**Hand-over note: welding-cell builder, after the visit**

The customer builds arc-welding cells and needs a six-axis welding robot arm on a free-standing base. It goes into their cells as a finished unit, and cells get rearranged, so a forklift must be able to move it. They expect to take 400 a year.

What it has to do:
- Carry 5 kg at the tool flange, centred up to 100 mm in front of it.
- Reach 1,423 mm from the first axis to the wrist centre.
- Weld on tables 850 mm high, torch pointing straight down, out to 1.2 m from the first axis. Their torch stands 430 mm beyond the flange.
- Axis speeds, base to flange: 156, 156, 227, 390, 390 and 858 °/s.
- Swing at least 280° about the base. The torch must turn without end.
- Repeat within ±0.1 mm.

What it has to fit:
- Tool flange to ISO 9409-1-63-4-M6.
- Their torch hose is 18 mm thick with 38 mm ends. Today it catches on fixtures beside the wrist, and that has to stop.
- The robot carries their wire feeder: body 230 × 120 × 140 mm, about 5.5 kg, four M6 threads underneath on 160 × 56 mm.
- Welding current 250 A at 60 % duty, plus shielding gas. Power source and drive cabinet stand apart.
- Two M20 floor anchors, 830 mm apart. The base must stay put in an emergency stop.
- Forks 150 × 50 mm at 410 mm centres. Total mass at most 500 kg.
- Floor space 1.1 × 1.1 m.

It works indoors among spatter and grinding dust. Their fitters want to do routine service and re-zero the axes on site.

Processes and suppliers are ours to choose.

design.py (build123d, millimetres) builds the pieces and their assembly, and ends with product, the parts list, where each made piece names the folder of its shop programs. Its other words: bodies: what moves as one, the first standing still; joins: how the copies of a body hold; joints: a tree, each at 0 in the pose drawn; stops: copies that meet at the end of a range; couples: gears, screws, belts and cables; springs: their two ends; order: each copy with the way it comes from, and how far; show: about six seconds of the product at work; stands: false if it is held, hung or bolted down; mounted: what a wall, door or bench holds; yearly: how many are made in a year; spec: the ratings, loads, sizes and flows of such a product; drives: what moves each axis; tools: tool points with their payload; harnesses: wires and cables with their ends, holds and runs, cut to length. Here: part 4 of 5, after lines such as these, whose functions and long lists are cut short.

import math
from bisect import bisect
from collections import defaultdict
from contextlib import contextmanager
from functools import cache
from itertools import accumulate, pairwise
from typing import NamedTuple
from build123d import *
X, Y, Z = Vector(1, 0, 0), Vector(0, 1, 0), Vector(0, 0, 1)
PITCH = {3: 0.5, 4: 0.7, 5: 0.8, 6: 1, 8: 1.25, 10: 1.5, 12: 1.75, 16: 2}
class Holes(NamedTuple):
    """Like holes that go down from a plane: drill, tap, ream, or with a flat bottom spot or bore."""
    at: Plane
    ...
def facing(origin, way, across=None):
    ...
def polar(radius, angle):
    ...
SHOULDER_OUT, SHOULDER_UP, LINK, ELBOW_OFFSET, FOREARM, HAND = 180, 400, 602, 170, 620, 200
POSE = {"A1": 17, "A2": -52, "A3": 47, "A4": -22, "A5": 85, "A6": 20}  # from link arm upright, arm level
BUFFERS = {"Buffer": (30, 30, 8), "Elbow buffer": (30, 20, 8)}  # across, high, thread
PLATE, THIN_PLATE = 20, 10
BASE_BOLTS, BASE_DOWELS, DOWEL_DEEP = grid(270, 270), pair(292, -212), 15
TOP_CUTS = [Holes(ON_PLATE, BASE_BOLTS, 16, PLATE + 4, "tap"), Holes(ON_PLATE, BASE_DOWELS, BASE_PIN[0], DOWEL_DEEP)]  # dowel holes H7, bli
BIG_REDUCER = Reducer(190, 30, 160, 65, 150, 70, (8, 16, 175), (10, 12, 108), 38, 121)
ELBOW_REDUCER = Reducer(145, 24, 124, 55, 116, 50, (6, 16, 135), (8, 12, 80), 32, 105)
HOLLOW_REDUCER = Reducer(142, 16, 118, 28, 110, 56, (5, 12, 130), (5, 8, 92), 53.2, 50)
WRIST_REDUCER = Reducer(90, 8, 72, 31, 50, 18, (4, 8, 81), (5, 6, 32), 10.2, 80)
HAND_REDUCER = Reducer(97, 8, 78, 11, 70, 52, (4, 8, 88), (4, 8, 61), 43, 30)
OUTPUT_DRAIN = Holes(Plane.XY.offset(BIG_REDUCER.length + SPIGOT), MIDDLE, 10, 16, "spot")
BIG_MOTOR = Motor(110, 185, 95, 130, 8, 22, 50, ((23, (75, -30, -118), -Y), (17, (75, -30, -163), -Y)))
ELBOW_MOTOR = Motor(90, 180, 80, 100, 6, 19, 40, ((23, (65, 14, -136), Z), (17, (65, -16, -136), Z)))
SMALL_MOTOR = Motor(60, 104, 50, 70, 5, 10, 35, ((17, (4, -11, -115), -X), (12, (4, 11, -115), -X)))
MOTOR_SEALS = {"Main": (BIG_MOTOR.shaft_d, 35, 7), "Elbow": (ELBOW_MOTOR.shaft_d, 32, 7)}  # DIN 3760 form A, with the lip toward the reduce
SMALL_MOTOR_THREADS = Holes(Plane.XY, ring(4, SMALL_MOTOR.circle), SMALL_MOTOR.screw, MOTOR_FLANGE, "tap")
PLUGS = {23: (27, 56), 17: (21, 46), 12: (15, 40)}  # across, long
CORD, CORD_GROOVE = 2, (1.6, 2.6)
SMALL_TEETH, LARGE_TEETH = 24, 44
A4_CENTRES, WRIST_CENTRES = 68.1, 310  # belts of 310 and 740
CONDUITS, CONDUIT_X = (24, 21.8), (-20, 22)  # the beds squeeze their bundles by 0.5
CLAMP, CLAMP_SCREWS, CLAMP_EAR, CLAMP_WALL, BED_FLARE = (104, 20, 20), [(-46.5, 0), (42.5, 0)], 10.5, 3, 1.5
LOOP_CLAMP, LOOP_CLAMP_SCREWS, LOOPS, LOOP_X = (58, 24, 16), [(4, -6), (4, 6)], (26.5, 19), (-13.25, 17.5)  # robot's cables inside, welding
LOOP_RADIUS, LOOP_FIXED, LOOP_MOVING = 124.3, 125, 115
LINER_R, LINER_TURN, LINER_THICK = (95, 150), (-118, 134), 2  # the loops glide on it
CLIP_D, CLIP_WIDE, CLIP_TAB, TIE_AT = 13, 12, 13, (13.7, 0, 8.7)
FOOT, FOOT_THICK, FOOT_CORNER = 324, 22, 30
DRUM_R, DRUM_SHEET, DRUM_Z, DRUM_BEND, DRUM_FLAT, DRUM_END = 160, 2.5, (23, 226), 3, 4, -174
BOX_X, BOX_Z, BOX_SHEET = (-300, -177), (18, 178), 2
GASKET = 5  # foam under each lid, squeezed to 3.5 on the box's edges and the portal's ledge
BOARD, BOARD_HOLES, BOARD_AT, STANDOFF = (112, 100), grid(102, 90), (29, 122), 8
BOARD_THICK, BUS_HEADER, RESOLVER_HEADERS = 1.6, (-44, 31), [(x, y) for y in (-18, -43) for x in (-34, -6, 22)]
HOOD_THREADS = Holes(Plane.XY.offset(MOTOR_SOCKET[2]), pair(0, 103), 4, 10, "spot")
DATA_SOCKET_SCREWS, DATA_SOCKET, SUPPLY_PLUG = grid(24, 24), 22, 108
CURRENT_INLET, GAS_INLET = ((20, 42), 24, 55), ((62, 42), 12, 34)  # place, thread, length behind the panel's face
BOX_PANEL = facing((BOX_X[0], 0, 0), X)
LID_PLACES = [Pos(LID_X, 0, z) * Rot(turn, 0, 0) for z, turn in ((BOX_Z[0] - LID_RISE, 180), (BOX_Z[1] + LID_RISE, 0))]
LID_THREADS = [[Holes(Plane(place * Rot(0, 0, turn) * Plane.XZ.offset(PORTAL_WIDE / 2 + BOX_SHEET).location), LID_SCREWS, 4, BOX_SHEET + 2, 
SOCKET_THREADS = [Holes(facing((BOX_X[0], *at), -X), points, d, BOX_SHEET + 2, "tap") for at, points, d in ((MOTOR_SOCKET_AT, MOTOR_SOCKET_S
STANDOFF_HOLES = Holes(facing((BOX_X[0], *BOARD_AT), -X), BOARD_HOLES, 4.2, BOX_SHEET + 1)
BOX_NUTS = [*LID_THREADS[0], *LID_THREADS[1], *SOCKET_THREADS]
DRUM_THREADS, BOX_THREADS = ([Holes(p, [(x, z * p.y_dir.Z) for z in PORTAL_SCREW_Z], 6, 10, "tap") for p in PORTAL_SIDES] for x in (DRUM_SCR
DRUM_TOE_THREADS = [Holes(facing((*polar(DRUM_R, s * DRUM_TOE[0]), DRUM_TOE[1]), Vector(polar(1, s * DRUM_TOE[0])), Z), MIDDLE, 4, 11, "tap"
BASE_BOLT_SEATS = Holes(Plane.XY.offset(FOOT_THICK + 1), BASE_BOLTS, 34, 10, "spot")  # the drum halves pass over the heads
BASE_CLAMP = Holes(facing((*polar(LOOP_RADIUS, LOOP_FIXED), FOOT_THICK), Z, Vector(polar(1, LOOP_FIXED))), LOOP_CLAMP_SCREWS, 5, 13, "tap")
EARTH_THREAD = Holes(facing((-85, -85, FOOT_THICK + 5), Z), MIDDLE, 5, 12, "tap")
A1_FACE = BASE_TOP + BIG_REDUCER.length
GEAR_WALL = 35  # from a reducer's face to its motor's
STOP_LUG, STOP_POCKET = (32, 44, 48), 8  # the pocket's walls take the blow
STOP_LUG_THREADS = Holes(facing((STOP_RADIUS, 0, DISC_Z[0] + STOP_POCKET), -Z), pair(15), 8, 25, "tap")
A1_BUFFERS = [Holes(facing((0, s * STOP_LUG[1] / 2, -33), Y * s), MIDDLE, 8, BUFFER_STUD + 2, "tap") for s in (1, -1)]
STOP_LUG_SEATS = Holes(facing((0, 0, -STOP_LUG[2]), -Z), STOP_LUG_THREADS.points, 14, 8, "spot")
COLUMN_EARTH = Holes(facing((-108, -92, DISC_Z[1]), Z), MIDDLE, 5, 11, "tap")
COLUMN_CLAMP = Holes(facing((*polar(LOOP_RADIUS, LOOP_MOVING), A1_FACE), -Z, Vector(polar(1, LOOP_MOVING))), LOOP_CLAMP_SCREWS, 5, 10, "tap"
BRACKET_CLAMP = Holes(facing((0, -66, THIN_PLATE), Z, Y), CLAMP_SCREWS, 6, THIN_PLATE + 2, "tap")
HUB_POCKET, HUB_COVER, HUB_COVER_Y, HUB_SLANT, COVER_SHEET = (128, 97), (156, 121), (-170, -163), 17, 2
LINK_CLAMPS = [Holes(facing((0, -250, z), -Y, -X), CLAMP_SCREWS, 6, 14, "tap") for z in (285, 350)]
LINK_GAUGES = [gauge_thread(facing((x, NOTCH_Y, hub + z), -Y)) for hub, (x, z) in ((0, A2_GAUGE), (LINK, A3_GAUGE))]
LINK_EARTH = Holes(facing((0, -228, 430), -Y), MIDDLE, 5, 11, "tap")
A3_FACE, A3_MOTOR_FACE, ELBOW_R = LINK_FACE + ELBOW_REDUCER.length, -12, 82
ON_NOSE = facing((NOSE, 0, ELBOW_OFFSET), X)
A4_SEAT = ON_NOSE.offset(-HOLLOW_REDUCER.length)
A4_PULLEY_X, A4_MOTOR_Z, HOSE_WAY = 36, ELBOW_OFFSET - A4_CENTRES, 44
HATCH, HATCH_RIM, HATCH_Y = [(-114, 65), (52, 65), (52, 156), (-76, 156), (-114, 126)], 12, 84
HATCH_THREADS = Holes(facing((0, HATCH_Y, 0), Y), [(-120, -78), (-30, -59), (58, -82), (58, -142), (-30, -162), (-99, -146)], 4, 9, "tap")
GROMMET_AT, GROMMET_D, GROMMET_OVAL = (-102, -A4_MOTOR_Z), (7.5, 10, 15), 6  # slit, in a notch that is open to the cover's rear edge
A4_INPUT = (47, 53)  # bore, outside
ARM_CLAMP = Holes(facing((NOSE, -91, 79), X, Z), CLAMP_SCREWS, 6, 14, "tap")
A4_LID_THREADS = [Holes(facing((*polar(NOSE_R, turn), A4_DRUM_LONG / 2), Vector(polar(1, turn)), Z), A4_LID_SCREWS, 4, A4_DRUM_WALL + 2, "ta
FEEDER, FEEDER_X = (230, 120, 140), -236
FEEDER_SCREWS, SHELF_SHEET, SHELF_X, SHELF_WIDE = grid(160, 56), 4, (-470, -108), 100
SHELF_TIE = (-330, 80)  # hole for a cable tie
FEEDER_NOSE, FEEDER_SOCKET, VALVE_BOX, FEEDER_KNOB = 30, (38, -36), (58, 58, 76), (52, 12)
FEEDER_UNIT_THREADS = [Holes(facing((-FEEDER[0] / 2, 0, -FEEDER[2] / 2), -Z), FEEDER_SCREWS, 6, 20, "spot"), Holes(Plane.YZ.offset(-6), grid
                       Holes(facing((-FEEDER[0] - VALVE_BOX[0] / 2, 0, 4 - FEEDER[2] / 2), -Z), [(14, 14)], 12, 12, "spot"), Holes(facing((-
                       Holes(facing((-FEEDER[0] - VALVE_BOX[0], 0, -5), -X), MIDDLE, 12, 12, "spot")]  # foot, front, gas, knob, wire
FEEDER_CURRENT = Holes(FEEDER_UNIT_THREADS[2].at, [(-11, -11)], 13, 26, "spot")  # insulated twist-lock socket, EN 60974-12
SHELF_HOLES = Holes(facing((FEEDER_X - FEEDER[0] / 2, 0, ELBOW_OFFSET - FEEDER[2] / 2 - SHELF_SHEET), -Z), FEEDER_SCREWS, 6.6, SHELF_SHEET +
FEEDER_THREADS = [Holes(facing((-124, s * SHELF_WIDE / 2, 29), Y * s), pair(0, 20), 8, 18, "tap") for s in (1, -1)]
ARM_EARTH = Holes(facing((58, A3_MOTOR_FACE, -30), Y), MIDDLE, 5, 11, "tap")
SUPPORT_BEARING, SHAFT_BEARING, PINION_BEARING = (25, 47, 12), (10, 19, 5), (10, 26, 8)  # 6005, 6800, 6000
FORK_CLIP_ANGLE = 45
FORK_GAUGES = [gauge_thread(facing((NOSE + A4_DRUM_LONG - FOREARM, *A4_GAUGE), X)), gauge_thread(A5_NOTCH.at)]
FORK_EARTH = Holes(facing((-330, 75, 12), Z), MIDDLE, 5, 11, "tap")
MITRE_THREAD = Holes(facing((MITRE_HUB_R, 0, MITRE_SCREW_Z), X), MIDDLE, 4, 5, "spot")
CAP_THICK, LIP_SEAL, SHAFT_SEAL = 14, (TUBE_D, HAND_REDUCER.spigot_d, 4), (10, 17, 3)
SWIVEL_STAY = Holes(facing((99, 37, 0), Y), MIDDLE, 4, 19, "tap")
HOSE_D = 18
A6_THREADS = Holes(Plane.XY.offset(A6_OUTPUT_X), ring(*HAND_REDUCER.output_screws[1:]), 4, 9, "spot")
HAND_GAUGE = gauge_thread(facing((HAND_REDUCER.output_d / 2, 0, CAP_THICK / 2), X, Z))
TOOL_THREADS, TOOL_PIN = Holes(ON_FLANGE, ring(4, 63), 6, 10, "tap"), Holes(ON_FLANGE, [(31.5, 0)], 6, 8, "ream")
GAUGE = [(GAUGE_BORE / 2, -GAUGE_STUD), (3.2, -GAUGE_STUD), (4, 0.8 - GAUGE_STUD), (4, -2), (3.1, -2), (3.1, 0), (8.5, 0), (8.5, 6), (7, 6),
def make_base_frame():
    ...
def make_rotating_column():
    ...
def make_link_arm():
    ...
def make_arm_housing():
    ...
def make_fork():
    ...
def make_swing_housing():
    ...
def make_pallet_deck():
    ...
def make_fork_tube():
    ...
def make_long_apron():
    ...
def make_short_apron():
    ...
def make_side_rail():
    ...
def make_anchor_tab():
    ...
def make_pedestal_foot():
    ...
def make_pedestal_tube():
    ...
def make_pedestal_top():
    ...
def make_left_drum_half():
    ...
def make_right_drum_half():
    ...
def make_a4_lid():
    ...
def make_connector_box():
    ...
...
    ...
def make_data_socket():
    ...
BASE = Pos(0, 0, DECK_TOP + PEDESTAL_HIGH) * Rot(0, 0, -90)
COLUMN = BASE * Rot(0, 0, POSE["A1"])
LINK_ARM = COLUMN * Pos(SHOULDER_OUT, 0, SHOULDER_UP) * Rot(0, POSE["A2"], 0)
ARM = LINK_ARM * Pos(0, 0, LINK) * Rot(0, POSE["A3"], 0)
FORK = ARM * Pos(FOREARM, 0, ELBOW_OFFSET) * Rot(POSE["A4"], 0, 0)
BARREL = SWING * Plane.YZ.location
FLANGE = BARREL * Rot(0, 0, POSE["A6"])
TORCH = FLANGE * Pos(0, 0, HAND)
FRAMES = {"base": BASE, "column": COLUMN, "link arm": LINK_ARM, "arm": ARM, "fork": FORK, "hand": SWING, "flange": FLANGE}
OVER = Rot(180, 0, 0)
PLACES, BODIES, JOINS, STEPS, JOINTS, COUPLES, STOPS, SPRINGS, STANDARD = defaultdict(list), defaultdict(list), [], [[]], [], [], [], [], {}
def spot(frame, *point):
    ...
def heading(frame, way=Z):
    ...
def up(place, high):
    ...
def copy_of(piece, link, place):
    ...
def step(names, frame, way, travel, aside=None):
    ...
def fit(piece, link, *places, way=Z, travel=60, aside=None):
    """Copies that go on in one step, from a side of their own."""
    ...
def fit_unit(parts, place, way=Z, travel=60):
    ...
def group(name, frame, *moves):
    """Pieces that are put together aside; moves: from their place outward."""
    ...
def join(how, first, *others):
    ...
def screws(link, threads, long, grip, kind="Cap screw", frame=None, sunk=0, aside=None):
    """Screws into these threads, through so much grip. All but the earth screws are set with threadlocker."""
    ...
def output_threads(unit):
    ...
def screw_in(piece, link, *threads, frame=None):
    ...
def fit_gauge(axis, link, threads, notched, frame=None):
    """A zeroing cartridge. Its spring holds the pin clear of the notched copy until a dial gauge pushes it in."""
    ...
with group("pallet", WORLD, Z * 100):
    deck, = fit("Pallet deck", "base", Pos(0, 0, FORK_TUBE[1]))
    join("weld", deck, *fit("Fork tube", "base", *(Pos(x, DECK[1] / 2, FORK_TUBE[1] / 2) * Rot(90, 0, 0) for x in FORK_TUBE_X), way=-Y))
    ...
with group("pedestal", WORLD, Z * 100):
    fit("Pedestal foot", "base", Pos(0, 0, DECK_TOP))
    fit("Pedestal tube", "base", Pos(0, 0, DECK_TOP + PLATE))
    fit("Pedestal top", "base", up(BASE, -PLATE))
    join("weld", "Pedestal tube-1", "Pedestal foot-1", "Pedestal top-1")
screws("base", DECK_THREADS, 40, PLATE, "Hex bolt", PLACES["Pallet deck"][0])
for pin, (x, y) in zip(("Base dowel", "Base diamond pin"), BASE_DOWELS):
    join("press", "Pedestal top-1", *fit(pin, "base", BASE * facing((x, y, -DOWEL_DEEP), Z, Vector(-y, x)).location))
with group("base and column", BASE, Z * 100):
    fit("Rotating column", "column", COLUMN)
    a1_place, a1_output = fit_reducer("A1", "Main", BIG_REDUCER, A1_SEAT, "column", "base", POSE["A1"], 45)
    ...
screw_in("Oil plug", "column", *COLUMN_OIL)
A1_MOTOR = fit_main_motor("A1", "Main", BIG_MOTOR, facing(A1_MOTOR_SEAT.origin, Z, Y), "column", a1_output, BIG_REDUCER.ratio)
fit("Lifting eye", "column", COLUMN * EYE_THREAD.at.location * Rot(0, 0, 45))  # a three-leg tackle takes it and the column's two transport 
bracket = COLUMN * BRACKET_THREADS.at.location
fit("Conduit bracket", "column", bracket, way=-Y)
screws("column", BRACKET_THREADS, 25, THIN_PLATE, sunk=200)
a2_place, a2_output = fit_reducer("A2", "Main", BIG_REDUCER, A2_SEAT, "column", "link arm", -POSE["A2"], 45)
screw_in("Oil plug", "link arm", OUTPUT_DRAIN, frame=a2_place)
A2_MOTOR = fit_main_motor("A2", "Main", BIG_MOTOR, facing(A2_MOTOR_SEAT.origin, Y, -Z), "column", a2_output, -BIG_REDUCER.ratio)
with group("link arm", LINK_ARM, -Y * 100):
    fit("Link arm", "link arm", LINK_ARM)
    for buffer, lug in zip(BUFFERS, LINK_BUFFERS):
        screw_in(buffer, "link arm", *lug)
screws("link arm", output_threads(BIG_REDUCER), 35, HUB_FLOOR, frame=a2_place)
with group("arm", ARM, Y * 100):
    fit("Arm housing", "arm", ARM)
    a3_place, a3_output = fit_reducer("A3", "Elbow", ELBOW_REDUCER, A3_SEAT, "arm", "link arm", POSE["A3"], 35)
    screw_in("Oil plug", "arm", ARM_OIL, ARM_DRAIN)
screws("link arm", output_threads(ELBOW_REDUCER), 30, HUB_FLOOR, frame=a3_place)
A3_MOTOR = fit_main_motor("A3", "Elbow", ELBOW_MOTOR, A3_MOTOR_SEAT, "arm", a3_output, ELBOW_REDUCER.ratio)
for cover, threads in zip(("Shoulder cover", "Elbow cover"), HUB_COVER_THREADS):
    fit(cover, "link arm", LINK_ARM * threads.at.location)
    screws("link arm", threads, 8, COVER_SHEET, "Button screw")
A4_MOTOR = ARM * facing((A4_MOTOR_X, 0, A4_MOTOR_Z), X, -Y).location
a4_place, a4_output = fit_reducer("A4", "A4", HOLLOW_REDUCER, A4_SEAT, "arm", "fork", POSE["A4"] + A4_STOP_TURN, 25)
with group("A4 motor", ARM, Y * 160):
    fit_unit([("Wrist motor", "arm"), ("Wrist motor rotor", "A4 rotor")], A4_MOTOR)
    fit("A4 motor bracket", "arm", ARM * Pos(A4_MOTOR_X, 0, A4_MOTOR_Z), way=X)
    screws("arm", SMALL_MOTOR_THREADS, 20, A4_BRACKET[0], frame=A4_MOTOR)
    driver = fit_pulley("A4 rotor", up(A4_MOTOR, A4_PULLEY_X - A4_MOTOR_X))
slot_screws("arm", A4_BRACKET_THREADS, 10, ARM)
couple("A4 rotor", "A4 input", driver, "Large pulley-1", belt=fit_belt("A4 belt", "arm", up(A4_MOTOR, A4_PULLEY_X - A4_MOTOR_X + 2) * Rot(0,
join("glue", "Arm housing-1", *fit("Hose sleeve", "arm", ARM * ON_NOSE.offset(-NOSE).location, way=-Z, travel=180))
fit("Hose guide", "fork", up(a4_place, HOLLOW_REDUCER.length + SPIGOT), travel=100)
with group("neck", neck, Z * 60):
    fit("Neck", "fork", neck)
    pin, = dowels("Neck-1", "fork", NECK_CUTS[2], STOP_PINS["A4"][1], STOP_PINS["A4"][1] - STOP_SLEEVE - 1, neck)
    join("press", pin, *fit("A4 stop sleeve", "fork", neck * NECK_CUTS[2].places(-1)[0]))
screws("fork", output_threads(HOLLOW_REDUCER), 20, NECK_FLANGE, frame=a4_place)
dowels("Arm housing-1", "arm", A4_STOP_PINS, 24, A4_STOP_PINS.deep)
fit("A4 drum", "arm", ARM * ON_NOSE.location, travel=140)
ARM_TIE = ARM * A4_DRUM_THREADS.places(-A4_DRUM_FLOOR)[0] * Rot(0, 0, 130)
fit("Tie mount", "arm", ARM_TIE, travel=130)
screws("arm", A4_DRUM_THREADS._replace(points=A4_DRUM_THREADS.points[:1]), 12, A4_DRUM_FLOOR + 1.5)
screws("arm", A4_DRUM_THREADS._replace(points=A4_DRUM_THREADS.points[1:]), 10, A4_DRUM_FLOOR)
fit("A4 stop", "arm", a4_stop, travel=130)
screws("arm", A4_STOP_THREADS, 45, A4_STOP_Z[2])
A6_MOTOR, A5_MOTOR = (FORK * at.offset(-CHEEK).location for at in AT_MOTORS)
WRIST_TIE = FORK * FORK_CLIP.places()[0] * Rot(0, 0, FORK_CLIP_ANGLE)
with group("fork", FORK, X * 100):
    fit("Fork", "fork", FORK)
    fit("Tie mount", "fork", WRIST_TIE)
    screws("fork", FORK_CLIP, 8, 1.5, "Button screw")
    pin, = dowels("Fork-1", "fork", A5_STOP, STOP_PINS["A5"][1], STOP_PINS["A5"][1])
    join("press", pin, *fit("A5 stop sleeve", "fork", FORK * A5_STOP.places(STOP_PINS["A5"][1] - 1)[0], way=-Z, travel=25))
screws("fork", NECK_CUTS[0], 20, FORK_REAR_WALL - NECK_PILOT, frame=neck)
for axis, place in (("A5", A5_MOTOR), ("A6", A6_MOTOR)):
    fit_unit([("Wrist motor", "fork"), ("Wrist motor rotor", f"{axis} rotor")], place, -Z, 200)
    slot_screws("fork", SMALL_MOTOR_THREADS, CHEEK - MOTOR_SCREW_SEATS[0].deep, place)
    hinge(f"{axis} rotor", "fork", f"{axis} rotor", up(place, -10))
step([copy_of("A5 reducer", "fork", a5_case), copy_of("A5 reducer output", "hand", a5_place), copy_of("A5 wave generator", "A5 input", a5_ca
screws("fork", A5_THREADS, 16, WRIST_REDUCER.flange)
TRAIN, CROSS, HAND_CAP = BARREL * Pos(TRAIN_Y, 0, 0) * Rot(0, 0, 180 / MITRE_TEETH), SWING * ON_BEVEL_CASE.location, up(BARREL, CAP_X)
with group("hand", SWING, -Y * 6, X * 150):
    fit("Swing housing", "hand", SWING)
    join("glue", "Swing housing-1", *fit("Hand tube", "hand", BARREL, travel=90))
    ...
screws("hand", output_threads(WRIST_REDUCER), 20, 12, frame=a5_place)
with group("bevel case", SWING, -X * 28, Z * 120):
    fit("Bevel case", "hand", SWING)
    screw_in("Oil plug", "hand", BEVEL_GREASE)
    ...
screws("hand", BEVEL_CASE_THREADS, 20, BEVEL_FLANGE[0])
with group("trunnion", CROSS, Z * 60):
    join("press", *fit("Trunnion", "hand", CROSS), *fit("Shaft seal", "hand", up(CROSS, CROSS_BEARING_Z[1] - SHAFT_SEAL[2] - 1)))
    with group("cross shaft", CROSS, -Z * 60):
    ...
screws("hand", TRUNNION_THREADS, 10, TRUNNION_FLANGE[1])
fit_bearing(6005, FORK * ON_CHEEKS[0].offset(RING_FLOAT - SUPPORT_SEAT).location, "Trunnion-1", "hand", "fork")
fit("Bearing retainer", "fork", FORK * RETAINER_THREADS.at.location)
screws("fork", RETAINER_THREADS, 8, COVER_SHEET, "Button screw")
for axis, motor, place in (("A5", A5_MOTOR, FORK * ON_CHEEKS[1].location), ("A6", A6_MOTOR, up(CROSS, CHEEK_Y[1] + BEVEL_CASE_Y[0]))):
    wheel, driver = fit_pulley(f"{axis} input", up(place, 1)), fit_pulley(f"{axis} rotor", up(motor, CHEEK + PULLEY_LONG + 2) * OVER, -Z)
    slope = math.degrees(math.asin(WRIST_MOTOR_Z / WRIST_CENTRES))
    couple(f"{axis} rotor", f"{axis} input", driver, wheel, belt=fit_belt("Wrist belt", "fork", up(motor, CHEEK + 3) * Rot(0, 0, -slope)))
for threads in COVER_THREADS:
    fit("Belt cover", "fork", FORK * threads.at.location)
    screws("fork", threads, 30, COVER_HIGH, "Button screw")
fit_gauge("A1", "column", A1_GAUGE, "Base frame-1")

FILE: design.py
fit_gauge("A2", "link arm", LINK_GAUGES[0], "Rotating column-1")
fit_gauge("A3", "link arm", LINK_GAUGES[1], "Arm housing-1")
fit_gauge("A4", "fork", FORK_GAUGES[0], "A4 drum-1")
fit_gauge("A5", "fork", FORK_GAUGES[1], "Swing housing-1")
fit_gauge("A6", "hand", HAND_GAUGE, "Tool flange-1", HAND_CAP)

# ---- Feeder and torch
FEEDER_FRONT = ARM * facing((FEEDER_X, 0, ELBOW_OFFSET), X).location
fit("Feeder bracket", "arm", ARM, way=-X)
for threads in FEEDER_THREADS:
    fit("Bracket washer", "arm", *(ARM * place for place in threads.places(-SHELF_SHEET)), travel=10)
    screws("arm", threads, 20, SHELF_SHEET + 1.6)
feeder = ARM * Pos(FEEDER_X, 0, ELBOW_OFFSET)
with group("feeder", ARM, Z * 150):
    fit("Wire feeder", "arm", feeder)
    screw_in("Feeder knob", "arm", FEEDER_UNIT_THREADS[3], frame=feeder)
    fit("Feeder front", "arm", FEEDER_FRONT)
    screws("arm", FEEDER_UNIT_THREADS[1], 8, 4, "Button screw", feeder)
    screw_in("Coupling", "arm", FEEDER_UNIT_THREADS[2], FEEDER_UNIT_THREADS[4], frame=feeder)
    screw_in("Current plug", "arm", FEEDER_CURRENT, frame=feeder)
screws("arm", SHELF_HOLES._replace(d=6), 20, 0)
join("press", "Tool flange-1", *fit("Tool dowel", "flange", FLANGE * TOOL_PIN.places(TOOL_PIN.deep)[0]))
step([copy_of("Torch swivel", "hand", BARREL), copy_of("Torch mount", "flange", TORCH)], TORCH, Z, 110)
screws("flange", TOOL_THREADS, 20, 12)
screws("hand", SWIVEL_STAY, 20, 0, sunk=15)
fit_unit([("Shock sensor", "flange"), ("Sensor boot", "flange")], TORCH)
fit("Neck insulator", "flange", TORCH)
fit("Torch neck", "flange", TORCH, travel=30)
fit("Gas nozzle", "flange", TORCH * torch_tip(), travel=80)


# ---- Connector box
def fit_lid(k):
    place = BASE * LID_PLACES[k]
    with group(f"box lid {k + 1}", place, Z * 30):
        join("glue", *fit("Box lid", "base", place), *fit("Lid gasket", "base", up(place, -BOX_SHEET - GASKET), way=-Z))
    for threads in LID_THREADS[k]:
        screws("base", threads, 8, BOX_SHEET, "Button screw")


BOARD_PLACE = BASE * facing((BOX_X[0] + STANDOFF, *BOARD_AT), X).location
MOTOR_INLET, DATA_INLET = (BASE * threads.at.location for threads in SOCKET_THREADS)
with group("connector box", BASE, -X * 80):
    fit("Connector box", "base", BASE)
    for nuts in BOX_NUTS:  # nuts and standoffs are clinched into the sheet
        join("press", "Connector box-1", *fit(f"Clinch nut M{nuts.d}", "base", *(BASE * place * OVER for place in nuts.places(BOX_SHEET)), travel=8))
    join("press", "Connector box-1", *fit("Standoff", "base", *(BASE * place * OVER for place in STANDOFF_HOLES.places()), way=-Z, travel=15))
    fit("Resolver board", "base", BOARD_PLACE, travel=130)
    screws("base", Holes(Plane.XY, BOARD_HOLES, 3, 0), 8, BOARD_THICK, frame=BOARD_PLACE)
    fit("Motor socket", "base", MOTOR_INLET)
    screws("base", SOCKET_THREADS[0], 10, 4, "Button screw")
    fit("Data socket", "base", DATA_INLET)
    screws("base", SOCKET_THREADS[1], 8, 3)
    fit("Inlet shield", "base", BASE, way=X)
    for (at, _, long), inlet, nut in zip((CURRENT_INLET, GAS_INLET), ("Current socket", "Gas union"), ("Socket nut", "Coupling nut")):
        fit(inlet, "base", BASE * BOX_PANEL.location * Pos(at) * OVER, travel=long + 5)
        fit(nut, "base", BASE * BOX_PANEL.location * Pos(*at, 2 * BOX_SHEET), travel=long + 5)
    fit_lid(0)
for threads in BOX_THREADS:
    screws("base", threads, 10, BOX_SHEET, "Button screw")

# ---- Clamps, plugs and the covers that close over the harness
CLAMPS = {"base loop": ("base", BASE, BASE_CLAMP), "column loop": ("column", COLUMN, COLUMN_CLAMP), "column": ("column", bracket, BRACKET_CLAMP),
          "lower link": ("link arm", LINK_ARM, LINK_CLAMPS[0]), "upper link": ("link arm", LINK_ARM, LINK_CLAMPS[1]), "arm": ("arm", ARM, ARM_CLAMP)}
MOTORS = (("column", BIG_MOTOR, A1_MOTOR, "Main motor-1", -Z), ("column", BIG_MOTOR, A2_MOTOR, "Main motor-2", -Z), ("arm", ELBOW_MOTOR, A3_MOTOR, "Elbow motor-1", X),
          ("arm", SMALL_MOTOR, A4_MOTOR, "Wrist motor-1", -X), ("fork", SMALL_MOTOR, A5_MOTOR, "Wrist motor-2", -Z), ("fork", SMALL_MOTOR, A6_MOTOR, "Wrist motor-3", -Z))  # last: the side that its plugs come from
EARTHS = {"base": (EARTH_THREAD, 140), "column": (COLUMN_EARTH, -100), "link arm": (LINK_EARTH, -90), "arm": (ARM_EARTH, -30), "fork": (FORK_EARTH, 180)}  # thread, and the way that the lug points
HOLDS, ENDS = {}, {}


def parting(threads):
    """How high a clamp's halves meet over its threads."""
    return CLAMP[2] if threads.points is CLAMP_SCREWS else LOOP_CLAMP[2] + LINER_THICK * (threads is BASE_CLAMP)


def end(on, by, frame, point=(0, 0, 0), way=Z, **words):
    return {**({"on": on} if on else {}), "by": by, "at": spot(frame, *point), "out": heading(frame, way), **words}


for name, (link, frame, threads) in CLAMPS.items():
    place, loop = frame * threads.at.offset(parting(threads)).location, name.endswith("loop")
    LAST_SADDLE, = fit("Loop clamp" if loop else "Conduit saddle", link, place, travel=30)
    for bed, x in zip((" inner", " outer"), LOOP_X) if loop else zip((" thick", " thin"), CONDUIT_X):
        HOLDS[name + bed] = {"by": LAST_SADDLE, "at": spot(place, x, 0, 0), "along": heading(place, Y)}
for axis, (link, motor, place, case, side) in enumerate(MOTORS, 1):
    for kind, (size, mouth, way) in zip("mr", motor.sockets):
        socket = place * facing(mouth, way).location
        plug = copy_of("Power plug M17" if (kind, size) == ("m", 17) else f"Plug M{size}", link, socket)
        STEPS[-1].append({"put": [plug], "path": [heading(socket, Z * 10), heading(place, side * 150)]})
        ENDS[f"{kind}{axis}"] = end(case, f"M{size} 8", socket, (0, 0, PLUGS[size][1]), drawn=plug, keyed="by size, and by the length of its lead", fitted_in_place=axis > 4)
for name, (link, frame, threads) in CLAMPS.items():
    cap, thick = ("Loop clamp", LOOP_CLAMP[2]) if name.endswith("loop") else ("Conduit clamp", CLAMP_EAR)
    fit(cap, link, frame * threads.at.offset(parting(threads)).location * OVER, way=-Z, travel=30)
    screws(link, threads, 45 if threads is BASE_CLAMP else 40, parting(threads) + thick, frame=frame)
for link, (threads, turn) in EARTHS.items():
    place = FRAMES[link] * threads.at.location
    fit("Earth lock washer", link, place, travel=10)
    ENDS[f"{link} earth"] = end(*screws(link, threads, 10, 0.6), "ring M5", place, way=Vector(polar(1, turn)), row=heading(place))
SIDE_CLIP = ARM * HATCH_THREADS.places(-COVER_SHEET)[2] * Rot(0, 0, -90)
with group("arm cover", ARM, Y * 4, X * 30, Y * 150):
    fit("Arm cover", "arm", ARM * HATCH_THREADS.at.location)
    fit("Grommet", "arm", ARM * HATCH_THREADS.at.location * Pos(GROMMET_AT), travel=15)
fit("Cable clip", "arm", SIDE_CLIP)
screws("arm", HATCH_THREADS._replace(points=HATCH_THREADS.points[2:3]), 10, COVER_SHEET + 1.5)
screws("arm", HATCH_THREADS._replace(points=HATCH_THREADS.points[:2] + HATCH_THREADS.points[3:]), 8, COVER_SHEET, "Button screw")
fit("A4 lid", "arm", ARM * ON_NOSE.location, way=X, travel=90)
for threads in A4_LID_THREADS:
    screws("arm", threads, 6, COVER_SHEET, "Button screw", ARM * ON_NOSE.location)
for half, way, *rows in zip(("Left drum half", "Right drum half"), (Y, -Y), DRUM_THREADS, DRUM_TOE_THREADS):
    fit(half, "base", BASE, way=way, travel=170)
    for threads in rows:
        screws("base", threads, 10, DRUM_SHEET, "Button screw")
STEPS[-1].append({"put": [copy_of("Drum brush", "base", BASE)], "in_place": "wound"})  # pushed on along the drum's edge
join("clamp", "Drum brush-1", "Left drum half-1", "Right drum half-1")
lug = COLUMN * Pos(STOP_LUG_THREADS.at.origin)
fit("Stop lug", "column", lug, way=X)
screws("column", STOP_LUG_THREADS, 60, STOP_LUG[2] - STOP_LUG_SEATS.deep, sunk=STOP_LUG_SEATS.deep, aside=X * 250)
screw_in("Buffer", "column", *A1_BUFFERS, frame=lug)
for side, points in ((Y, BASE_BOLTS[:2]), (-Y, BASE_BOLTS[2:])):
    screws("base", TOP_CUTS[0]._replace(points=points), 35, BASE_BOLT_SEATS.at.origin.Z - BASE_BOLT_SEATS.deep, "Hex bolt", up(BASE, -PLATE), BASE_BOLT_SEATS.deep, side * 250)
fit_lid(1)
fit("Supply plug", "base", MOTOR_INLET)

screws("base", HOOD_THREADS, 12, 5, frame=MOTOR_INLET, sunk=80)
DATA_PLUG, = fit("Data plug", "base", up(DATA_INLET, DATA_SOCKET))


# ---- Wiring. The controller and the welding source stand in cabinets of their own.
# Rails: 3 x 400 V from six servo drives (A1 and A2 4.2 A, peak 12; A3 2.4 A, peak 7; A4 to A6 1.1 A, peak 3.3); 24 V 3 A from the brake output;
#   24 V 0.5 A for the resolver board; 42 V 2.4 A from the welding source for the feeder; welding current 250 A at 60 % duty (194 A without end), and shielding gas.
# Each motor and its brake hang on one screened six-core cable from the motor socket, and each resolver on three screened pairs from J1 to J6 of the board.
# The motor cables' screens are clamped in the metal shells at both ends; the resolver cables' screens go by the board's pin 7 and its standoffs to the box.
# The board reports over RS-485 on the data socket. The feeder's cable carries its motor, its gas valve and the shock sensor's contact.
# A 4 mm2 earth wire runs from the motor socket to base, column, link arm, arm and fork, with a twin lug on each. The welding current returns by the work's lead, outside the robot.
# Welding current and gas have a harness, an inlet, a loop and a conduit of their own. Three 25 mm2 leads, in one ferrule at each end, share the current and bend easily;
#   a nipple on the column joins the thin gas hose of the loop to a spatter-proof one. The wire enters by the coupling behind the valve box; its drum and its hanging liner belong to the cell.
# The drives guard the motors against overload. The stop buttons and the shock sensor open the cabinet's drive contactors and the brake output, so that all six brakes close.
def route(frame, *points):
    return [spot(frame, *point) for point in points]


def breakout(frame, point, way):
    return {"at": spot(frame, *point), "along": heading(frame, Vector(way).normalized())}


def rolling_loop(frame, radius, start, turn, stop, low, high):
    """A U that lies on a cylinder and rolls round it as the joint turns."""
    bend, way = (high - low) / 2, math.copysign(1, turn - start)
    bow = [(turn + way * math.degrees(out / radius), low + bend + rise) for out, rise in (polar(bend, angle) for angle in (-90, -45, 0, 45, 90))]
    return route(frame, *((*polar(radius, angle), z) for angle, z in [((start + turn) / 2, low), *bow, ((stop + turn) / 2, high)]))


def motor_cable(axis, section, d, amps):
    cores = zip((f"U{axis}", f"V{axis}", "PE", "BRAKE+", "BRAKE-", f"W{axis}"), ("brown", "black", "green-yellow", "red", "blue", "grey"), (amps, amps, 0, 0.5, 0.5, amps))
    pins = range(6 * axis - 5, 6 * axis + 1) if axis < 6 else (31, 32, 33, 28, 29, 34)  # the brakes of A5 and A6 share two contacts
    return {"kind": f"6x{section} screened robot cable", "d": d, "from": "power", "to": f"m{axis}", "cores": [[net, str(pins[k]), str(k + 1), colour, load] for k, (net, colour, load) in enumerate(cores)]}


def resolver_cable(axis):
    cores = zip(("EXC", "GND", f"SIN{axis}P", f"SIN{axis}N", f"COS{axis}P", f"COS{axis}N", "SCREEN"), ("white", "brown", "green", "yellow", "grey", "pink", "black"))
    return {"kind": "6x0.14 screened twisted pair robot cable", "d": 5, "from": f"j{axis}", "to": f"r{axis}", "cores": [[net, str(k + 1), str(k + 1), colour, 0.05 * (k < 6)] for k, (net, colour) in enumerate(cores)]}


def a1_loop(lane, turn):
    return rolling_loop(BASE, LOOP_RADIUS + LOOP_X[lane], LOOP_FIXED, turn, LOOP_MOVING + POSE["A1"], FOOT_THICK + parting(BASE_CLAMP), A1_FACE - parting(COLUMN_CLAMP))


ENDS |= {f"j{axis}": {"board": "Resolver board-1", "ref": f"J{axis}", "keyed": "by label and length"} for axis in range(1, 7)}
ENDS["power"] = end("Connector box-1", "heavy-duty 41", MOTOR_INLET, (0, 0, -6), -Z, drawn="Motor socket-1", amps=16, mm2=4, fitted_in_place=True)
ENDS["feeder"] = end("Feeder front-1", "M12 power 6", FEEDER_FRONT, (*FEEDER_SOCKET, 10), amps=8)  # M-coded, IEC 61076-2-111, 630 V
WELDING_ENDS = {"current in": end("Current socket-1", "screw", PLACES["Current socket"][0], (0, 0, 4 - CURRENT_INLET[2]), -Z), "current": end("Current plug-1", "screw", PLACES["Current plug"][0], (0, 0, 45)),
                "gas in": end("Gas union-1", "fitting", PLACES["Gas union"][0], (0, 0, -GAS_INLET[2]), -Z), "gas": end("Coupling-1", "fitting", PLACES["Coupling"][0], (0, 0, 26)),
                "nipple": {"by": "splice", "body": "column", **breakout(COLUMN, (-128, -202, 302), (1, -0.6, 0))}}
WELDING_HOLDS = {name: HOLDS.pop(name) for name in list(HOLDS) if name.endswith(("outer", "thick"))}
WELDING_HOLDS |= {"inlet": breakout(BASE, (-172, 48, 44), (1, 0.3, 0)), "shelf": {"tie": "Feeder bracket-1", **breakout(ARM, (SHELF_TIE[0], SHELF_WIDE / 2 + SHELF_SHEET + 13, SHELF_TIE[1] - 7), (-1, 0, -0.2))}}
HOLDS |= {name: {"tie": f"Tie mount-{k + 1}", **breakout(place, TIE_AT, Y)} for k, (name, place) in enumerate((("arm tie", ARM_TIE), ("wrist tie", WRIST_TIE)))}
HOLDS["side clip"] = {"by": "Cable clip-1", "after": "Cable clip-1", **breakout(SIDE_CLIP, (CLIP_TAB, 0, CLIP_D / 2 + 1.5), Y)}
HOLDS |= {"box": breakout(BASE, (-172, 14, 78), (1, 0.45, -0.3)), "turret": breakout(COLUMN, (-116, 0, 296), (0, -1, 0.6)), "bracket": breakout(COLUMN, (-128, -80, 314), (0, -1, 0)),
          "elbow": breakout(ARM, (147, -15, 62), Y), "side": breakout(ARM, (0, 97, 98), -X), "fork": breakout(FORK, (-384, -26, -52), (0.6, -0.7, 0.4))}

RUNS = [
    ["power", 150, "box"], *([f"j{axis + 1}", long, "box"] for axis, long in enumerate((120, 120, 125, 120, 115, 120))),
    ["base earth", 160, *route(BASE, (-125, -40, 40), (-135, 10, 70)), "box"],
    ["box", 145, "base loop inner", 710, *a1_loop(0, 26), "column loop inner", 150, *route(COLUMN, (-98, 60, 254)), "turret", 88, "bracket"],  # loose in the loop, so that each cable bends by itself
    ["turret", 285, *route(COLUMN, (-150, -35, 360), (-170, 10, 405), (-140, 68, 408)), "m1"],
    ["turret", 310, *route(COLUMN, (-135, -40, 370), (-150, 0, 440), (-125, 66, 453)), "r1"],
    ["turret", 515, *route(COLUMN, (-165, -38, 350), (-195, 15, 362), (-140, 100, 335), (-30, 122, 325)), "m2"],
    ["turret", 505, *route(COLUMN, (-160, -32, 336), (-186, 15, 340), (-135, 112, 320), (-20, 152, 322)), "r2"],
    ["bracket", 71, "column earth"], ["bracket", 140, "column thin"],
    {"via": ["column thin", 580, *route(COLUMN, (120, -222, 390)), "lower link thin", 65, "upper link thin", 537, *route(LINK_ARM, (-60, -240, 480), (10, -225, 637)), "arm thin"], "cover": "sleeve"},
    ["upper link thin", 90, "link arm earth"],
    ["arm thin", 96, "elbow"], ["elbow", 140, "m3"], ["elbow", 160, "r3"], ["elbow", 125, "arm earth"],
    ["elbow", 175, *route(ARM, (140, 40, 72), (105, 88, 90)), "side clip", 59, "side"],
    *(["side", long, *route(ARM, (-50, 130, z), (-85, 140, z), (GROMMET_AT[0], 100, z), (GROMMET_AT[0], HATCH_Y - 5, z)), name] for name, long, z in (("m4", 220, A4_MOTOR_Z + 3), ("r4", 225, A4_MOTOR_Z - 3))),
    ["side", 240, *route(ARM, (-70, 106, 138), (-120, 84, 158), (-148, 46, 142)), "feeder"],
    ["arm thin", 145, "arm tie", 400, *rolling_loop(ARM * ON_NOSE.location, 67, -50, 46, POSE["A4"] - FORK_CLIP_ANGLE, 11, 110), "wrist tie", 87, "fork"],
    ["fork", 49, "m5"], ["fork", 54, "r5"],
    *(["fork", long, *route(FORK, (-366, -44, 0), (-368, -20, 45), (-372, 20, 52)), name] for name, long in (("m6", 210), ("r6", 210), ("fork earth", 245))),
]
WELDING_RUNS = [
    ["current in", 84, "inlet"], ["gas in", 100, "inlet"],
    ["inlet", 118, "base loop outer", 785, *a1_loop(1, 33), "column loop outer"],
    {"via": ["column loop outer", 400, *route(COLUMN, (-120, 70, 252), (-142, 0, 292), (-158, -100, 304)), "nipple", 76, "column thick"], "cover": "sleeve"},
    {"via": ["column thick", 585, *route(COLUMN, (160, -252, 400)), "lower link thick", 65, "upper link thick", 507, *route(LINK_ARM, (-30, -258, 480), (20, -250, 607)), "arm thick"], "cover": "sleeve"},
    {"via": ["arm thick", 660, *route(ARM, (120, -20, 58), (122, 50, 56), (70, 112, 62), (-100, 110, 62)), "shelf"], "cover": "sleeve"},
    ["shelf", 230, "current"], ["shelf", 225, "gas"],
]
FEEDER_CORES = (("FEED+", "red", 2.4), ("FEED-", "blue", 2.4), ("GAS+", "brown", 0.3), ("GAS-", "black", 0.3), ("SHOCK1", "white", 0.05), ("SHOCK2", "grey", 0.05))
BUS_CORES = (("VIN", "red", 0.5), ("GND", "blue", 0.5), ("BUS_A", "white", 0.05), ("BUS_B", "brown", 0.05), ("SCREEN", "black", 0))
HARNESSES = [
    {"name": "Robot", "after": LAST_SADDLE, "ends": ENDS, "holds": HOLDS, "runs": RUNS,
     "wires": [["PE", start, stop, "4 mm2 flex green-yellow"] for start, stop in pairwise(["power.41", *(f"{link} earth.1" for link in EARTHS)])],
     "cables": [*(motor_cable(axis, 0.75, 8.1, 4.2) for axis in (1, 2)), motor_cable(3, 0.5, 7.2, 2.4), *(motor_cable(axis, 0.25, 6.1, 1.1) for axis in (4, 5, 6)),
                *(resolver_cable(axis) for axis in range(1, 7)),
                {"kind": "6x0.5 robot cable", "d": 6.7, "from": "power", "to": "feeder", "cores": [[net, str(35 + k), str(k + 1), colour, amps] for k, (net, colour, amps) in enumerate(FEEDER_CORES)]}]},
    {"name": "Welding", "after": LAST_SADDLE, "ends": WELDING_ENDS, "holds": WELDING_HOLDS, "runs": WELDING_RUNS, "wires": [["WELD", "current in.1", "current.1", "25 mm2 flex black", 65]] * 3,
     "cables": [{"kind": "black gas hose 6x4", "d": 6, "from": "gas in", "to": "nipple"}, {"kind": "black rubber gas hose 13x6", "d": 13, "from": "nipple", "to": "gas"}]},
    {"name": "Bus", "after": LAST_SADDLE,
     "ends": {"board": {"board": "Resolver board-1", "ref": "J7"}, "socket": end("Connector box-1", "M23 6", DATA_INLET, (0, 0, -6), -Z, drawn="Data socket-1", fitted_in_place=True)},
     "runs": [["board", 150, "socket"]],
     "cables": [{"kind": "4x0.14 screened cable", "d": 4.3, "from": "board", "to": "socket", "cores": [[net, str(k + 1), str(k + 1), colour, amps] for k, (net, colour, amps) in enumerate(BUS_CORES)]}]},
    {"name": "Torch hose",
     "ends": {"feeder": end("Feeder front-1", "fitting", FEEDER_FRONT, (0, 0, FEEDER_NOSE)), "torch": end("Torch swivel-1", "fitting", BARREL, (0, 0, 110), -Z)},
     # a bought hose with wire liner, gas way, 50 mm2 of braid and two control cores; it lies between the cheeks and doesn't arch out over A5
     "runs": [["feeder", 936, *route(FORK, (-600, 0, 0), (-250, 0, 0)), "torch"]],
     "cables": [{"kind": "black MIG torch hose 18x8", "d": HOSE_D, "from": "feeder", "to": "torch",
                 "cores": [[net, str(k + 1), str(k + 1), f"{colour} 0.25 mm2", amps] for k, (net, colour, amps) in enumerate(FEEDER_CORES[-2:])]}]},
    {"name": "Supply",
     "ends": {"plug": end("Motor socket-1", "heavy-duty 41", MOTOR_INLET, (0, 0, SUPPLY_PLUG), drawn="Supply plug-1"), "cabinet": end(None, "open", BASE, (-290, 330, -585), -Y)},
     "runs": [["plug", 900, *route(BASE, (-490, -50, 0), (-380, 40, -120), (-260, 120, -400)), "cabinet"]], "cables": [{"kind": "motor cable", "d": 22, "from": "plug", "to": "cabinet"}]},
    {"name": "Data",
     "ends": {"plug": end("Data socket-1", "M23 6", DATA_INLET, (0, 0, DATA_SOCKET + PLUGS[23][1]), drawn=DATA_PLUG), "cabinet": end(None, "open", BASE, (-315, 330, -592), -Y)},
     "runs": [["plug", 1005, *route(BASE, (-515, -50, 30), (-405, 40, -130), (-285, 120, -400)), "cabinet"]], "cables": [{"kind": "data cable", "d": 9, "from": "plug", "to": "cabinet", "amps": 0.5}]},
]


def copies(name, piece):
    return [place * piece for place in PLACES[name]]


if __name__ == "__main__":
    assembly = Compound(children=[
        *copies("Pallet deck", make_pallet_deck()),  # Pallet deck
        *copies("Fork tube", make_fork_tube()),  # Fork tube
        *copies("Long apron", make_long_apron()),  # Long apron
        *copies("Short apron", make_short_apron()),  # Short apron
        *copies("Side rail", make_side_rail()),  # Side rail
        *copies("Anchor tab", make_anchor_tab()),  # Anchor tab
        *copies("Pedestal foot", make_pedestal_foot()),  # Pedestal foot
        *copies("Pedestal tube", make_pedestal_tube()),  # Pedestal tube
        *copies("Pedestal top", make_pedestal_top()),  # Pedestal top
        *copies("Washer", make_washer()),  # Washer
        *copies("Hex bolt M16x40", make_hex_bolt(16, 40)),  # Hex bolt M16x40
        *copies("Base dowel", make_base_dowel()),  # Base dowel
        *copies("Base diamond pin", make_base_diamond_pin()),  # Base diamond pin
        *copies("Rotating column", make_rotating_column()),  # Rotating column
        *copies("Main reducer", make_reducer_case(BIG_REDUCER)),  # Main reducer
        *copies("Main reducer output", make_reducer_output(BIG_REDUCER)),  # Main reducer output
        *copies("O-ring 160", make_o_ring(BIG_REDUCER.pilot_d)),  # O-ring 160
        *copies("Cap screw M8x45", make_cap_screw(8, 45)),  # Cap screw M8x45
        *copies("Base frame", make_base_frame()),  # Base frame
        *copies("O-ring 70", make_o_ring(BIG_REDUCER.spigot_d + 2 * CORD_GROOVE[0])),  # O-ring 70
        *copies("Oil plug", make_oil_plug()),  # Oil plug
        *copies("Glide liner", make_glide_liner()),  # Glide liner
        *copies("Button screw M4x10", make_button_screw(4, 10)),  # Button screw M4x10
        *copies("Cap screw M10x35", make_cap_screw(10, 35)),  # Cap screw M10x35
        *copies("Main motor", make_motor(BIG_MOTOR, MOTOR_SEALS["Main"])),  # Main motor
        *copies("Main motor rotor", make_rotor(BIG_MOTOR)),  # Main motor rotor
        *copies("Main motor seal", make_lip_seal(MOTOR_SEALS["Main"])),  # Main motor seal
        *copies("O-ring 95", make_o_ring(BIG_MOTOR.pilot_d)),  # O-ring 95
        *copies("Main input gear", make_input_gear(BIG_REDUCER, BIG_MOTOR, GEAR_WALL)),  # Main input gear
        *copies("Cap screw M6x25", make_cap_screw(6, 25)),  # Cap screw M6x25
        *copies("Cap screw M8x25", make_cap_screw(8, 25)),  # Cap screw M8x25
        *copies("Lifting eye", make_lifting_eye()),  # Lifting eye
        *copies("Conduit bracket", make_conduit_bracket()),  # Conduit bracket
        *copies("Link arm", make_link_arm()),  # Link arm
        *copies("Buffer", make_buffer(*BUFFERS["Buffer"])),  # Buffer
        *copies("Elbow buffer", make_buffer(*BUFFERS["Elbow buffer"])),  # Elbow buffer
        *copies("Arm housing", make_arm_housing()),  # Arm housing
        *copies("Elbow reducer", make_reducer_case(ELBOW_REDUCER)),  # Elbow reducer
        *copies("Elbow reducer output", make_reducer_output(ELBOW_REDUCER)),  # Elbow reducer output
        *copies("O-ring 124", make_o_ring(ELBOW_REDUCER.pilot_d)),  # O-ring 124
        *copies("Cap screw M6x35", make_cap_screw(6, 35)),  # Cap screw M6x35
        *copies("Cap screw M8x30", make_cap_screw(8, 30)),  # Cap screw M8x30
        *copies("Elbow motor", make_motor(ELBOW_MOTOR, MOTOR_SEALS["Elbow"])),  # Elbow motor
        *copies("Elbow motor rotor", make_rotor(ELBOW_MOTOR)),  # Elbow motor rotor
        *copies("Elbow motor seal", make_lip_seal(MOTOR_SEALS["Elbow"])),  # Elbow motor seal
        *copies("O-ring 80", make_o_ring(ELBOW_MOTOR.pilot_d)),  # O-ring 80
        *copies("Elbow input gear", make_input_gear(ELBOW_REDUCER, ELBOW_MOTOR, A3_MOTOR_FACE - A3_FACE)),  # Elbow input gear
        *copies("Shoulder cover", make_shoulder_cover()),  # Shoulder cover
        *copies("Button screw M4x8", make_button_screw(4, 8)),  # Button screw M4x8
        *copies("Elbow cover", make_elbow_cover()),  # Elbow cover
        *copies("A4 reducer", make_reducer_case(HOLLOW_REDUCER)),  # A4 reducer
        *copies("A4 reducer output", make_reducer_output(HOLLOW_REDUCER)),  # A4 reducer output
        *copies("A4 wave generator", make_wave_generator(HOLLOW_REDUCER, *A4_INPUT, A4_SEAT.origin.X - A4_PULLEY_X)),  # A4 wave generator
        *copies("Large pulley", make_large_pulley()),  # Large pulley
        *copies("Set screw M4x4", make_set_screw(4, 4)),  # Set screw M4x4
        *copies("O-ring 118", make_o_ring(HOLLOW_REDUCER.pilot_d)),  # O-ring 118
        *copies("Cap screw M5x25", make_cap_screw(5, 25)),  # Cap screw M5x25
        *copies("Wrist motor", make_motor(SMALL_MOTOR)),  # Wrist motor
        *copies("Wrist motor rotor", make_rotor(SMALL_MOTOR)),  # Wrist motor rotor
        *copies("A4 motor bracket", make_a4_motor_bracket()),  # A4 motor bracket
        *copies("Cap screw M5x20", make_cap_screw(5, 20)),  # Cap screw M5x20
        *copies("Small pulley", make_small_pulley()),  # Small pulley
        *copies("Set screw M4x8", make_set_screw(4, 8)),  # Set screw M4x8
        *copies("Slot washer", make_slot_washer()),  # Slot washer
        *copies("A4 belt", make_belt(LARGE_TEETH, A4_CENTRES)),  # A4 belt
        *copies("Hose sleeve", make_hose_sleeve()),  # Hose sleeve
        *copies("Hose guide", make_hose_guide()),  # Hose guide
        *copies("Neck", make_neck()),  # Neck
        *copies("Dowel 10x35", make_dowel(10, 35)),  # Dowel 10x35
        *copies("A4 stop sleeve", make_stop_sleeve("A4")),  # A4 stop sleeve
        *copies("Dowel 6x24", make_dowel(6, 24)),  # Dowel 6x24
        *copies("A4 drum", make_a4_drum()),  # A4 drum
        *copies("Tie mount", make_tie_mount()),  # Tie mount
        *copies("Cap screw M4x12", make_cap_screw(4, 12)),  # Cap screw M4x12
        *copies("Cap screw M4x10", make_cap_screw(4, 10)),  # Cap screw M4x10
        *copies("A4 stop", make_a4_stop()),  # A4 stop
        *copies("Cap screw M5x45", make_cap_screw(5, 45)),  # Cap screw M5x45
        *copies("Fork", make_fork()),  # Fork
        *copies("Dowel 12x60", make_dowel(12, 60)),  # Dowel 12x60
        *copies("A5 stop sleeve", make_stop_sleeve("A5")),  # A5 stop sleeve
        *copies("Cap screw M6x20", make_cap_screw(6, 20)),  # Cap screw M6x20
        *copies("A5 reducer", make_reducer_case(WRIST_REDUCER)),  # A5 reducer
        *copies("A5 reducer output", make_reducer_output(WRIST_REDUCER)),  # A5 reducer output
        *copies("A5 wave generator", make_wave_generator(WRIST_REDUCER, 0, SMALL_MOTOR.shaft_d, 25)),  # A5 wave generator
        *copies("Cap screw M4x16", make_cap_screw(4, 16)),  # Cap screw M4x16
        *copies("Swing housing", make_swing_housing()),  # Swing housing
        *copies("Hand tube", make_hand_tube()),  # Hand tube
        *copies("Dowel 4x24", make_dowel(4, 24)),  # Dowel 4x24
        *copies("Dowel 6x16", make_dowel(6, 16)),  # Dowel 6x16
        *copies("A6 reducer", make_a6_reducer()),  # A6 reducer
        *copies("A6 reducer output", make_a6_reducer_output()),  # A6 reducer output
        *copies("A6 wave generator", make_a6_wave_generator()),  # A6 wave generator
        *copies("A6 wheel", make_a6_wheel()),  # A6 wheel
        *copies("Dowel 3x6", make_dowel(3, 6)),  # Dowel 3x6
        *copies("O-ring 78", make_o_ring(HAND_REDUCER.pilot_d)),  # O-ring 78
        *copies("Bearing cap", make_bearing_cap()),  # Bearing cap
        *copies("Cap screw M4x25", make_cap_screw(4, 25)),  # Cap screw M4x25
        *copies("Tool flange", make_tool_flange()),  # Tool flange
        *copies("Lip seal", make_lip_seal(LIP_SEAL)),  # Lip seal
        *copies("Bevel case", make_bevel_case()),  # Bevel case
        *copies("Wave spring", make_wave_spring()),  # Wave spring
        *copies("A6 pinion", make_a6_pinion()),  # A6 pinion
        *copies("Bearing 6000 inner", make_bearing_ring(PINION_BEARING, outer=False)),  # Bearing 6000 inner
        *copies("Bearing 6000 outer", make_bearing_ring(PINION_BEARING, outer=True)),  # Bearing 6000 outer
        *copies("Bearing 6800 inner", make_bearing_ring(SHAFT_BEARING, outer=False)),  # Bearing 6800 inner
        *copies("Bearing 6800 outer", make_bearing_ring(SHAFT_BEARING, outer=True)),  # Bearing 6800 outer
        *copies("Mitre gear", make_mitre_gear()),  # Mitre gear
        *copies("Trunnion", make_trunnion()),  # Trunnion
        *copies("Shaft seal", make_lip_seal(SHAFT_SEAL)),  # Shaft seal
        *copies("Cross shaft", make_cross_shaft()),  # Cross shaft
        *copies("Bearing 6800-2RS inner", make_bearing_ring(SHAFT_BEARING, outer=False)),  # Bearing 6800-2RS inner
        *copies("Bearing 6800-2RS outer", make_bearing_ring(SHAFT_BEARING, outer=True)),  # Bearing 6800-2RS outer
        *copies("Key", make_key()),  # Key
        *copies("Cap screw M3x10", make_cap_screw(3, 10)),  # Cap screw M3x10
        *copies("Bearing 6005 inner", make_bearing_ring(SUPPORT_BEARING, outer=False)),  # Bearing 6005 inner
        *copies("Bearing 6005 outer", make_bearing_ring(SUPPORT_BEARING, outer=True)),  # Bearing 6005 outer
        *copies("Bearing retainer", make_bearing_retainer()),  # Bearing retainer
        *copies("Wrist belt", make_belt(SMALL_TEETH, WRIST_CENTRES)),  # Wrist belt
        *copies("Belt cover", make_belt_cover()),  # Belt cover
        *copies("Button screw M5x30", make_button_screw(5, 30)),  # Button screw M5x30
        *copies("Gauge cartridge", make_gauge_cartridge()),  # Gauge cartridge
        *copies("Gauge pin", make_gauge_pin()),  # Gauge pin
        *copies("Gauge clip", make_gauge_clip()),  # Gauge clip
        *copies("Gauge spring", make_gauge_spring()),  # Gauge spring
        *copies("Feeder bracket", make_feeder_bracket()),  # Feeder bracket
        *copies("Bracket washer", make_bracket_washer()),  # Bracket washer
        *copies("Cap screw M8x20", make_cap_screw(8, 20)),  # Cap screw M8x20
        *copies("Wire feeder", make_wire_feeder()),  # Wire feeder
        *copies("Feeder knob", make_feeder_knob()),  # Feeder knob
        *copies("Feeder front", make_feeder_front()),  # Feeder front
        *copies("Coupling", make_coupling()),  # Coupling
        *copies("Current plug", make_current_plug()),  # Current plug
        *copies("Tool dowel", make_dowel(6, 16)),  # Tool dowel
        *copies("Torch swivel", make_torch_swivel()),  # Torch swivel
        *copies("Torch mount", make_torch_mount()),  # Torch mount
        *copies("Cap screw M4x20", make_cap_screw(4, 20)),  # Cap screw M4x20
        *copies("Shock sensor", make_shock_sensor()),  # Shock sensor
        *copies("Sensor boot", make_sensor_boot()),  # Sensor boot
        *copies("Neck insulator", make_neck_insulator()),  # Neck insulator
        *copies("Torch neck", make_torch_neck()),  # Torch neck
        *copies("Gas nozzle", make_gas_nozzle()),  # Gas nozzle
        *copies("Connector box", make_connector_box()),  # Connector box
        *copies("Clinch nut M4", make_clinch_nut(4)),  # Clinch nut M4
        *copies("Clinch nut M3", make_clinch_nut(3)),  # Clinch nut M3
        *copies("Standoff", make_standoff()),  # Standoff
        *copies("Resolver board", make_resolver_board()),  # Resolver board
        *copies("Motor socket", make_motor_socket()),  # Motor socket

        *copies("Data socket", make_data_socket()),  # Data socket
        *copies("Cap screw M3x8", make_cap_screw(3, 8)),  # Cap screw M3x8
        *copies("Inlet shield", make_inlet_shield()),  # Inlet shield
        *copies("Current socket", make_current_socket()),  # Current socket
        *copies("Socket nut", make_thin_nut(CURRENT_INLET[1], 30)),  # Socket nut
        *copies("Gas union", make_gas_union()),  # Gas union
        *copies("Coupling nut", make_thin_nut(GAS_INLET[1], 18)),  # Coupling nut
        *copies("Box lid", make_box_lid()),  # Box lid
        *copies("Lid gasket", make_lid_gasket()),  # Lid gasket
        *copies("Button screw M6x10", make_button_screw(6, 10)),  # Button screw M6x10
        *copies("Loop clamp", make_loop_clamp()),  # Loop clamp
        *copies("Conduit saddle", make_conduit_saddle()),  # Conduit saddle
        *copies("Plug M23", make_motor_plug(23)),  # Plug M23
        *copies("Plug M17", make_motor_plug(17)),  # Plug M17
        *copies("Power plug M17", make_motor_plug(17)),  # Power plug M17
        *copies("Plug M12", make_motor_plug(12)),  # Plug M12
        *copies("Cap screw M5x40", make_cap_screw(5, 40)),  # Cap screw M5x40
        *copies("Conduit clamp", make_conduit_clamp()),  # Conduit clamp
        *copies("Cap screw M6x40", make_cap_screw(6, 40)),  # Cap screw M6x40
        *copies("Earth lock washer", make_earth_lock_washer()),  # Earth lock washer
        *copies("Cap screw M5x10", make_cap_screw(5, 10)),  # Cap screw M5x10
        *copies("Arm cover", make_arm_cover()),  # Arm cover
        *copies("Grommet", make_grommet()),  # Grommet
        *copies("Cable clip", make_cable_clip()),  # Cable clip
        *copies("A4 lid", make_a4_lid()),  # A4 lid
        *copies("Button screw M4x6", make_button_screw(4, 6)),  # Button screw M4x6
        *copies("Left drum half", make_left_drum_half()),  # Left drum half
        *copies("Right drum half", make_right_drum_half()),  # Right drum half
        *copies("Drum brush", make_drum_brush()),  # Drum brush
        *copies("Stop lug", make_stop_lug()),  # Stop lug
        *copies("Cap screw M8x60", make_cap_screw(8, 60)),  # Cap screw M8x60
        *copies("Hex bolt M16x35", make_hex_bolt(16, 35)),  # Hex bolt M16x35
        *copies("Supply plug", make_supply_plug()),  # Supply plug
        *copies("Data plug", make_motor_plug(23)),  # Data plug
    ])


def thread(d, start, end, male=False, pitch=None):
    return {"male": male, "d": d, "pitch": pitch or PITCH[d], "from": list(start), "to": list(end)}


def tapped(*sets):
    return [thread(holes.d, top.position, floor.position) for holes in sets for top, floor in zip(holes.places(), holes.places(holes.deep))]


def made(material, finish, *names):
    return {name: {"folder": name.lower().replace(" ", "_"), "material": material, "finish": finish} for name in names}


def bought(name, finish, grams, threads=(), material="steel"):
    return {"bought": name, "finish": finish, "material": material, "grams": grams, "threads": list(threads)}


def motor_pieces(kind, motor, name, grams):
    sockets = [thread(size, mouth, Vector(mouth) - way * 10, True, 1) for size, mouth, way in motor.sockets]
    flange, centre = (tapped(SMALL_MOTOR_THREADS), []) if motor is SMALL_MOTOR else ([], [thread(6, (0, 0, motor.shaft), (0, 0, motor.shaft - 16))])
    seal = {f"{kind} motor seal": bought(name, "black rubber", 5, material="rubber FKM")} if kind in MOTOR_SEALS else {}
    return {f"{kind} motor": bought(name, BLACK, 0.75 * grams, sockets + flange), f"{kind} motor rotor": bought(name, "steel", 0.25 * grams, centre), **seal}


def reducer_pieces(kind, unit, name, gear, finish, case, output, inside):
    threads = tapped(A6_THREADS if unit is HAND_REDUCER else output_threads(unit), *[OUTPUT_DRAIN] * (unit is BIG_REDUCER))
    return {f"{kind} reducer": bought(name, finish, case), f"{kind} reducer output": bought(name, finish, output, threads), f"{kind} {gear}": bought(name, "steel", inside)}


def drive(joint, kind, number, rated, peak, speed, **words):
    return {"joint": joint, "by": [f"{kind} motor-{number}", f"{kind} motor rotor-{number}"], "rated": rated, "peak": peak, "speed": speed, "brake": True, **words}


ORANGE, BLACK, GREY = "#f0650f paint", "#18191c paint", "#9a9b99 paint"
FEEDER_UNIT = "four-roll robot wire feeder 42 V 100 W with gas valve and M12 power socket"
SWIVEL = "insulated torch mount with endless swivel for current, gas, wire and the shock sensor's contact, 350 A"
SENSOR = "spring-loaded torch shock sensor with boot"

product = {
    "name": "Six-axis hollow-wrist welding robot on a pedestal",
    "yearly": 400,
    "pieces": {
        **made("mild steel S235", BLACK, "Pallet deck", "Fork tube", "Long apron", "Short apron", "Side rail", "Anchor tab", "Pedestal foot", "Pedestal tube", "Pedestal top", "Conduit bracket", "Stop lug",
               "Left drum half", "Right drum half"),
        **made("aluminium A356", ORANGE, "Base frame", "Rotating column", "Link arm", "Arm housing", "Fork", "Swing housing"),
        **made("steel DC01", BLACK, "Connector box", "Box lid", "Inlet shield"),
        **made("acetal (POM)", "black plastic", "Hose guide", "Glide liner"),
        **made("aluminium 5052-H32", ORANGE, "Shoulder cover", "Elbow cover", "Arm cover"),
        **made("aluminium 5052-H32", BLACK, "A4 lid"),
        **made("aluminium 5052-H32", "aluminium", "Bearing retainer"),
        **made("aluminium 5052-H32", GREY, "Feeder bracket"),
        **made("aluminium 6061-T6", "aluminium", "A4 motor bracket", "Neck", "Small pulley", "Large pulley", "Loop clamp"),
        **made("aluminium 6061-T6", ORANGE, "Bevel case", "Conduit saddle"),
        **made("aluminium 6061-T6", BLACK, "Conduit clamp", "Bearing cap", "A4 drum"),
        **made("alloy steel 42CrMo4", "steel", "Trunnion", "Cross shaft", "A6 pinion"),
        **made("case-hardening steel 16MnCr5", "steel", "A6 wheel"),
        **made("mild steel S235", "blackened steel", "A4 stop"),
        **made("stainless steel 304", "stainless steel", "Hand tube", "Gauge spring"),
        **made("stainless steel 420", "stainless steel", "Gauge pin"),
        **made("alloy steel 42CrMo4", "blackened steel", "Tool flange"),
        "Gauge cartridge": {"folder": "gauge_cartridge", "material": "stainless steel 303", "finish": "stainless steel", "threads": [thread(8, (0, 0, -2), (0, 0, GAUGE[0][1]), True)]},
        **made("ABS", "#18191c plastic", "Hose sleeve"),
        **made("ABS", "#22232b plastic", "Belt cover"),
        **made("foam", "black rubber", "Lid gasket"),
        **made("FR4", "green", "Resolver board"),
        **motor_pieces("Main", BIG_MOTOR, "AC servo motor 110 mm, 400 V 1.8 kW 5.7 N m, with FKM shaft seal, resolver and 24 V brake", 8500),
        **motor_pieces("Elbow", ELBOW_MOTOR, "AC servo motor 90 mm, 400 V 1 kW 2.4 N m, with FKM shaft seal, resolver and 24 V brake", 4800),
        **motor_pieces("Wrist", SMALL_MOTOR, "AC servo motor 60 mm, 400 V 0.4 kW 0.64 N m, IP65, with keyed shaft, resolver and 24 V brake", 1500),
        **reducer_pieces("Main", BIG_REDUCER, "cycloidal reducer 121:1, 600 N m, with main bearings, lip seal and input gear", "input gear", ORANGE, 3500, 6300, 400),
        **reducer_pieces("Elbow", ELBOW_REDUCER, "cycloidal reducer 105:1, 167 N m, with main bearings, lip seal and input gear", "input gear", ORANGE, 1800, 3100, 250),
        **reducer_pieces("A4", HOLLOW_REDUCER, "sealed hollow strain wave reducer size 32, 50:1, with crossed roller bearing", "wave generator", "steel", 1200, 1700, 200),
        **reducer_pieces("A5", WRIST_REDUCER, "sealed strain wave reducer size 20, 80:1, with input shaft and crossed roller bearing", "wave generator", "steel", 780, 400, 30),
        **reducer_pieces("A6", HAND_REDUCER, "large-bore strain wave reducer 30:1, 15 N m, peak 27, with preloaded crossed roller bearing and its seal", "wave generator", "steel", 620, 330, 200),
        "Mitre gear": bought("hardened mitre gear, module 1, 20 teeth, bore 8 H7, tapped M4", "steel", 16, tapped(MITRE_THREAD)),
        "A4 belt": bought("toothed belt HTD 310-5M-9", "black rubber", 10, material="rubber"),
        "Wrist belt": bought("toothed belt HTD 740-5M-9", "black rubber", 24, material="rubber"),
        **{f"Bearing 6000 {side}": bought("ball bearing 6000 C3", "steel", grams) for side, grams in (("inner", 6), ("outer", 13))},
        **{f"Bearing 6005 {side}": bought("ball bearing 6005-2RS", "steel", grams) for side, grams in (("inner", 24), ("outer", 56))},
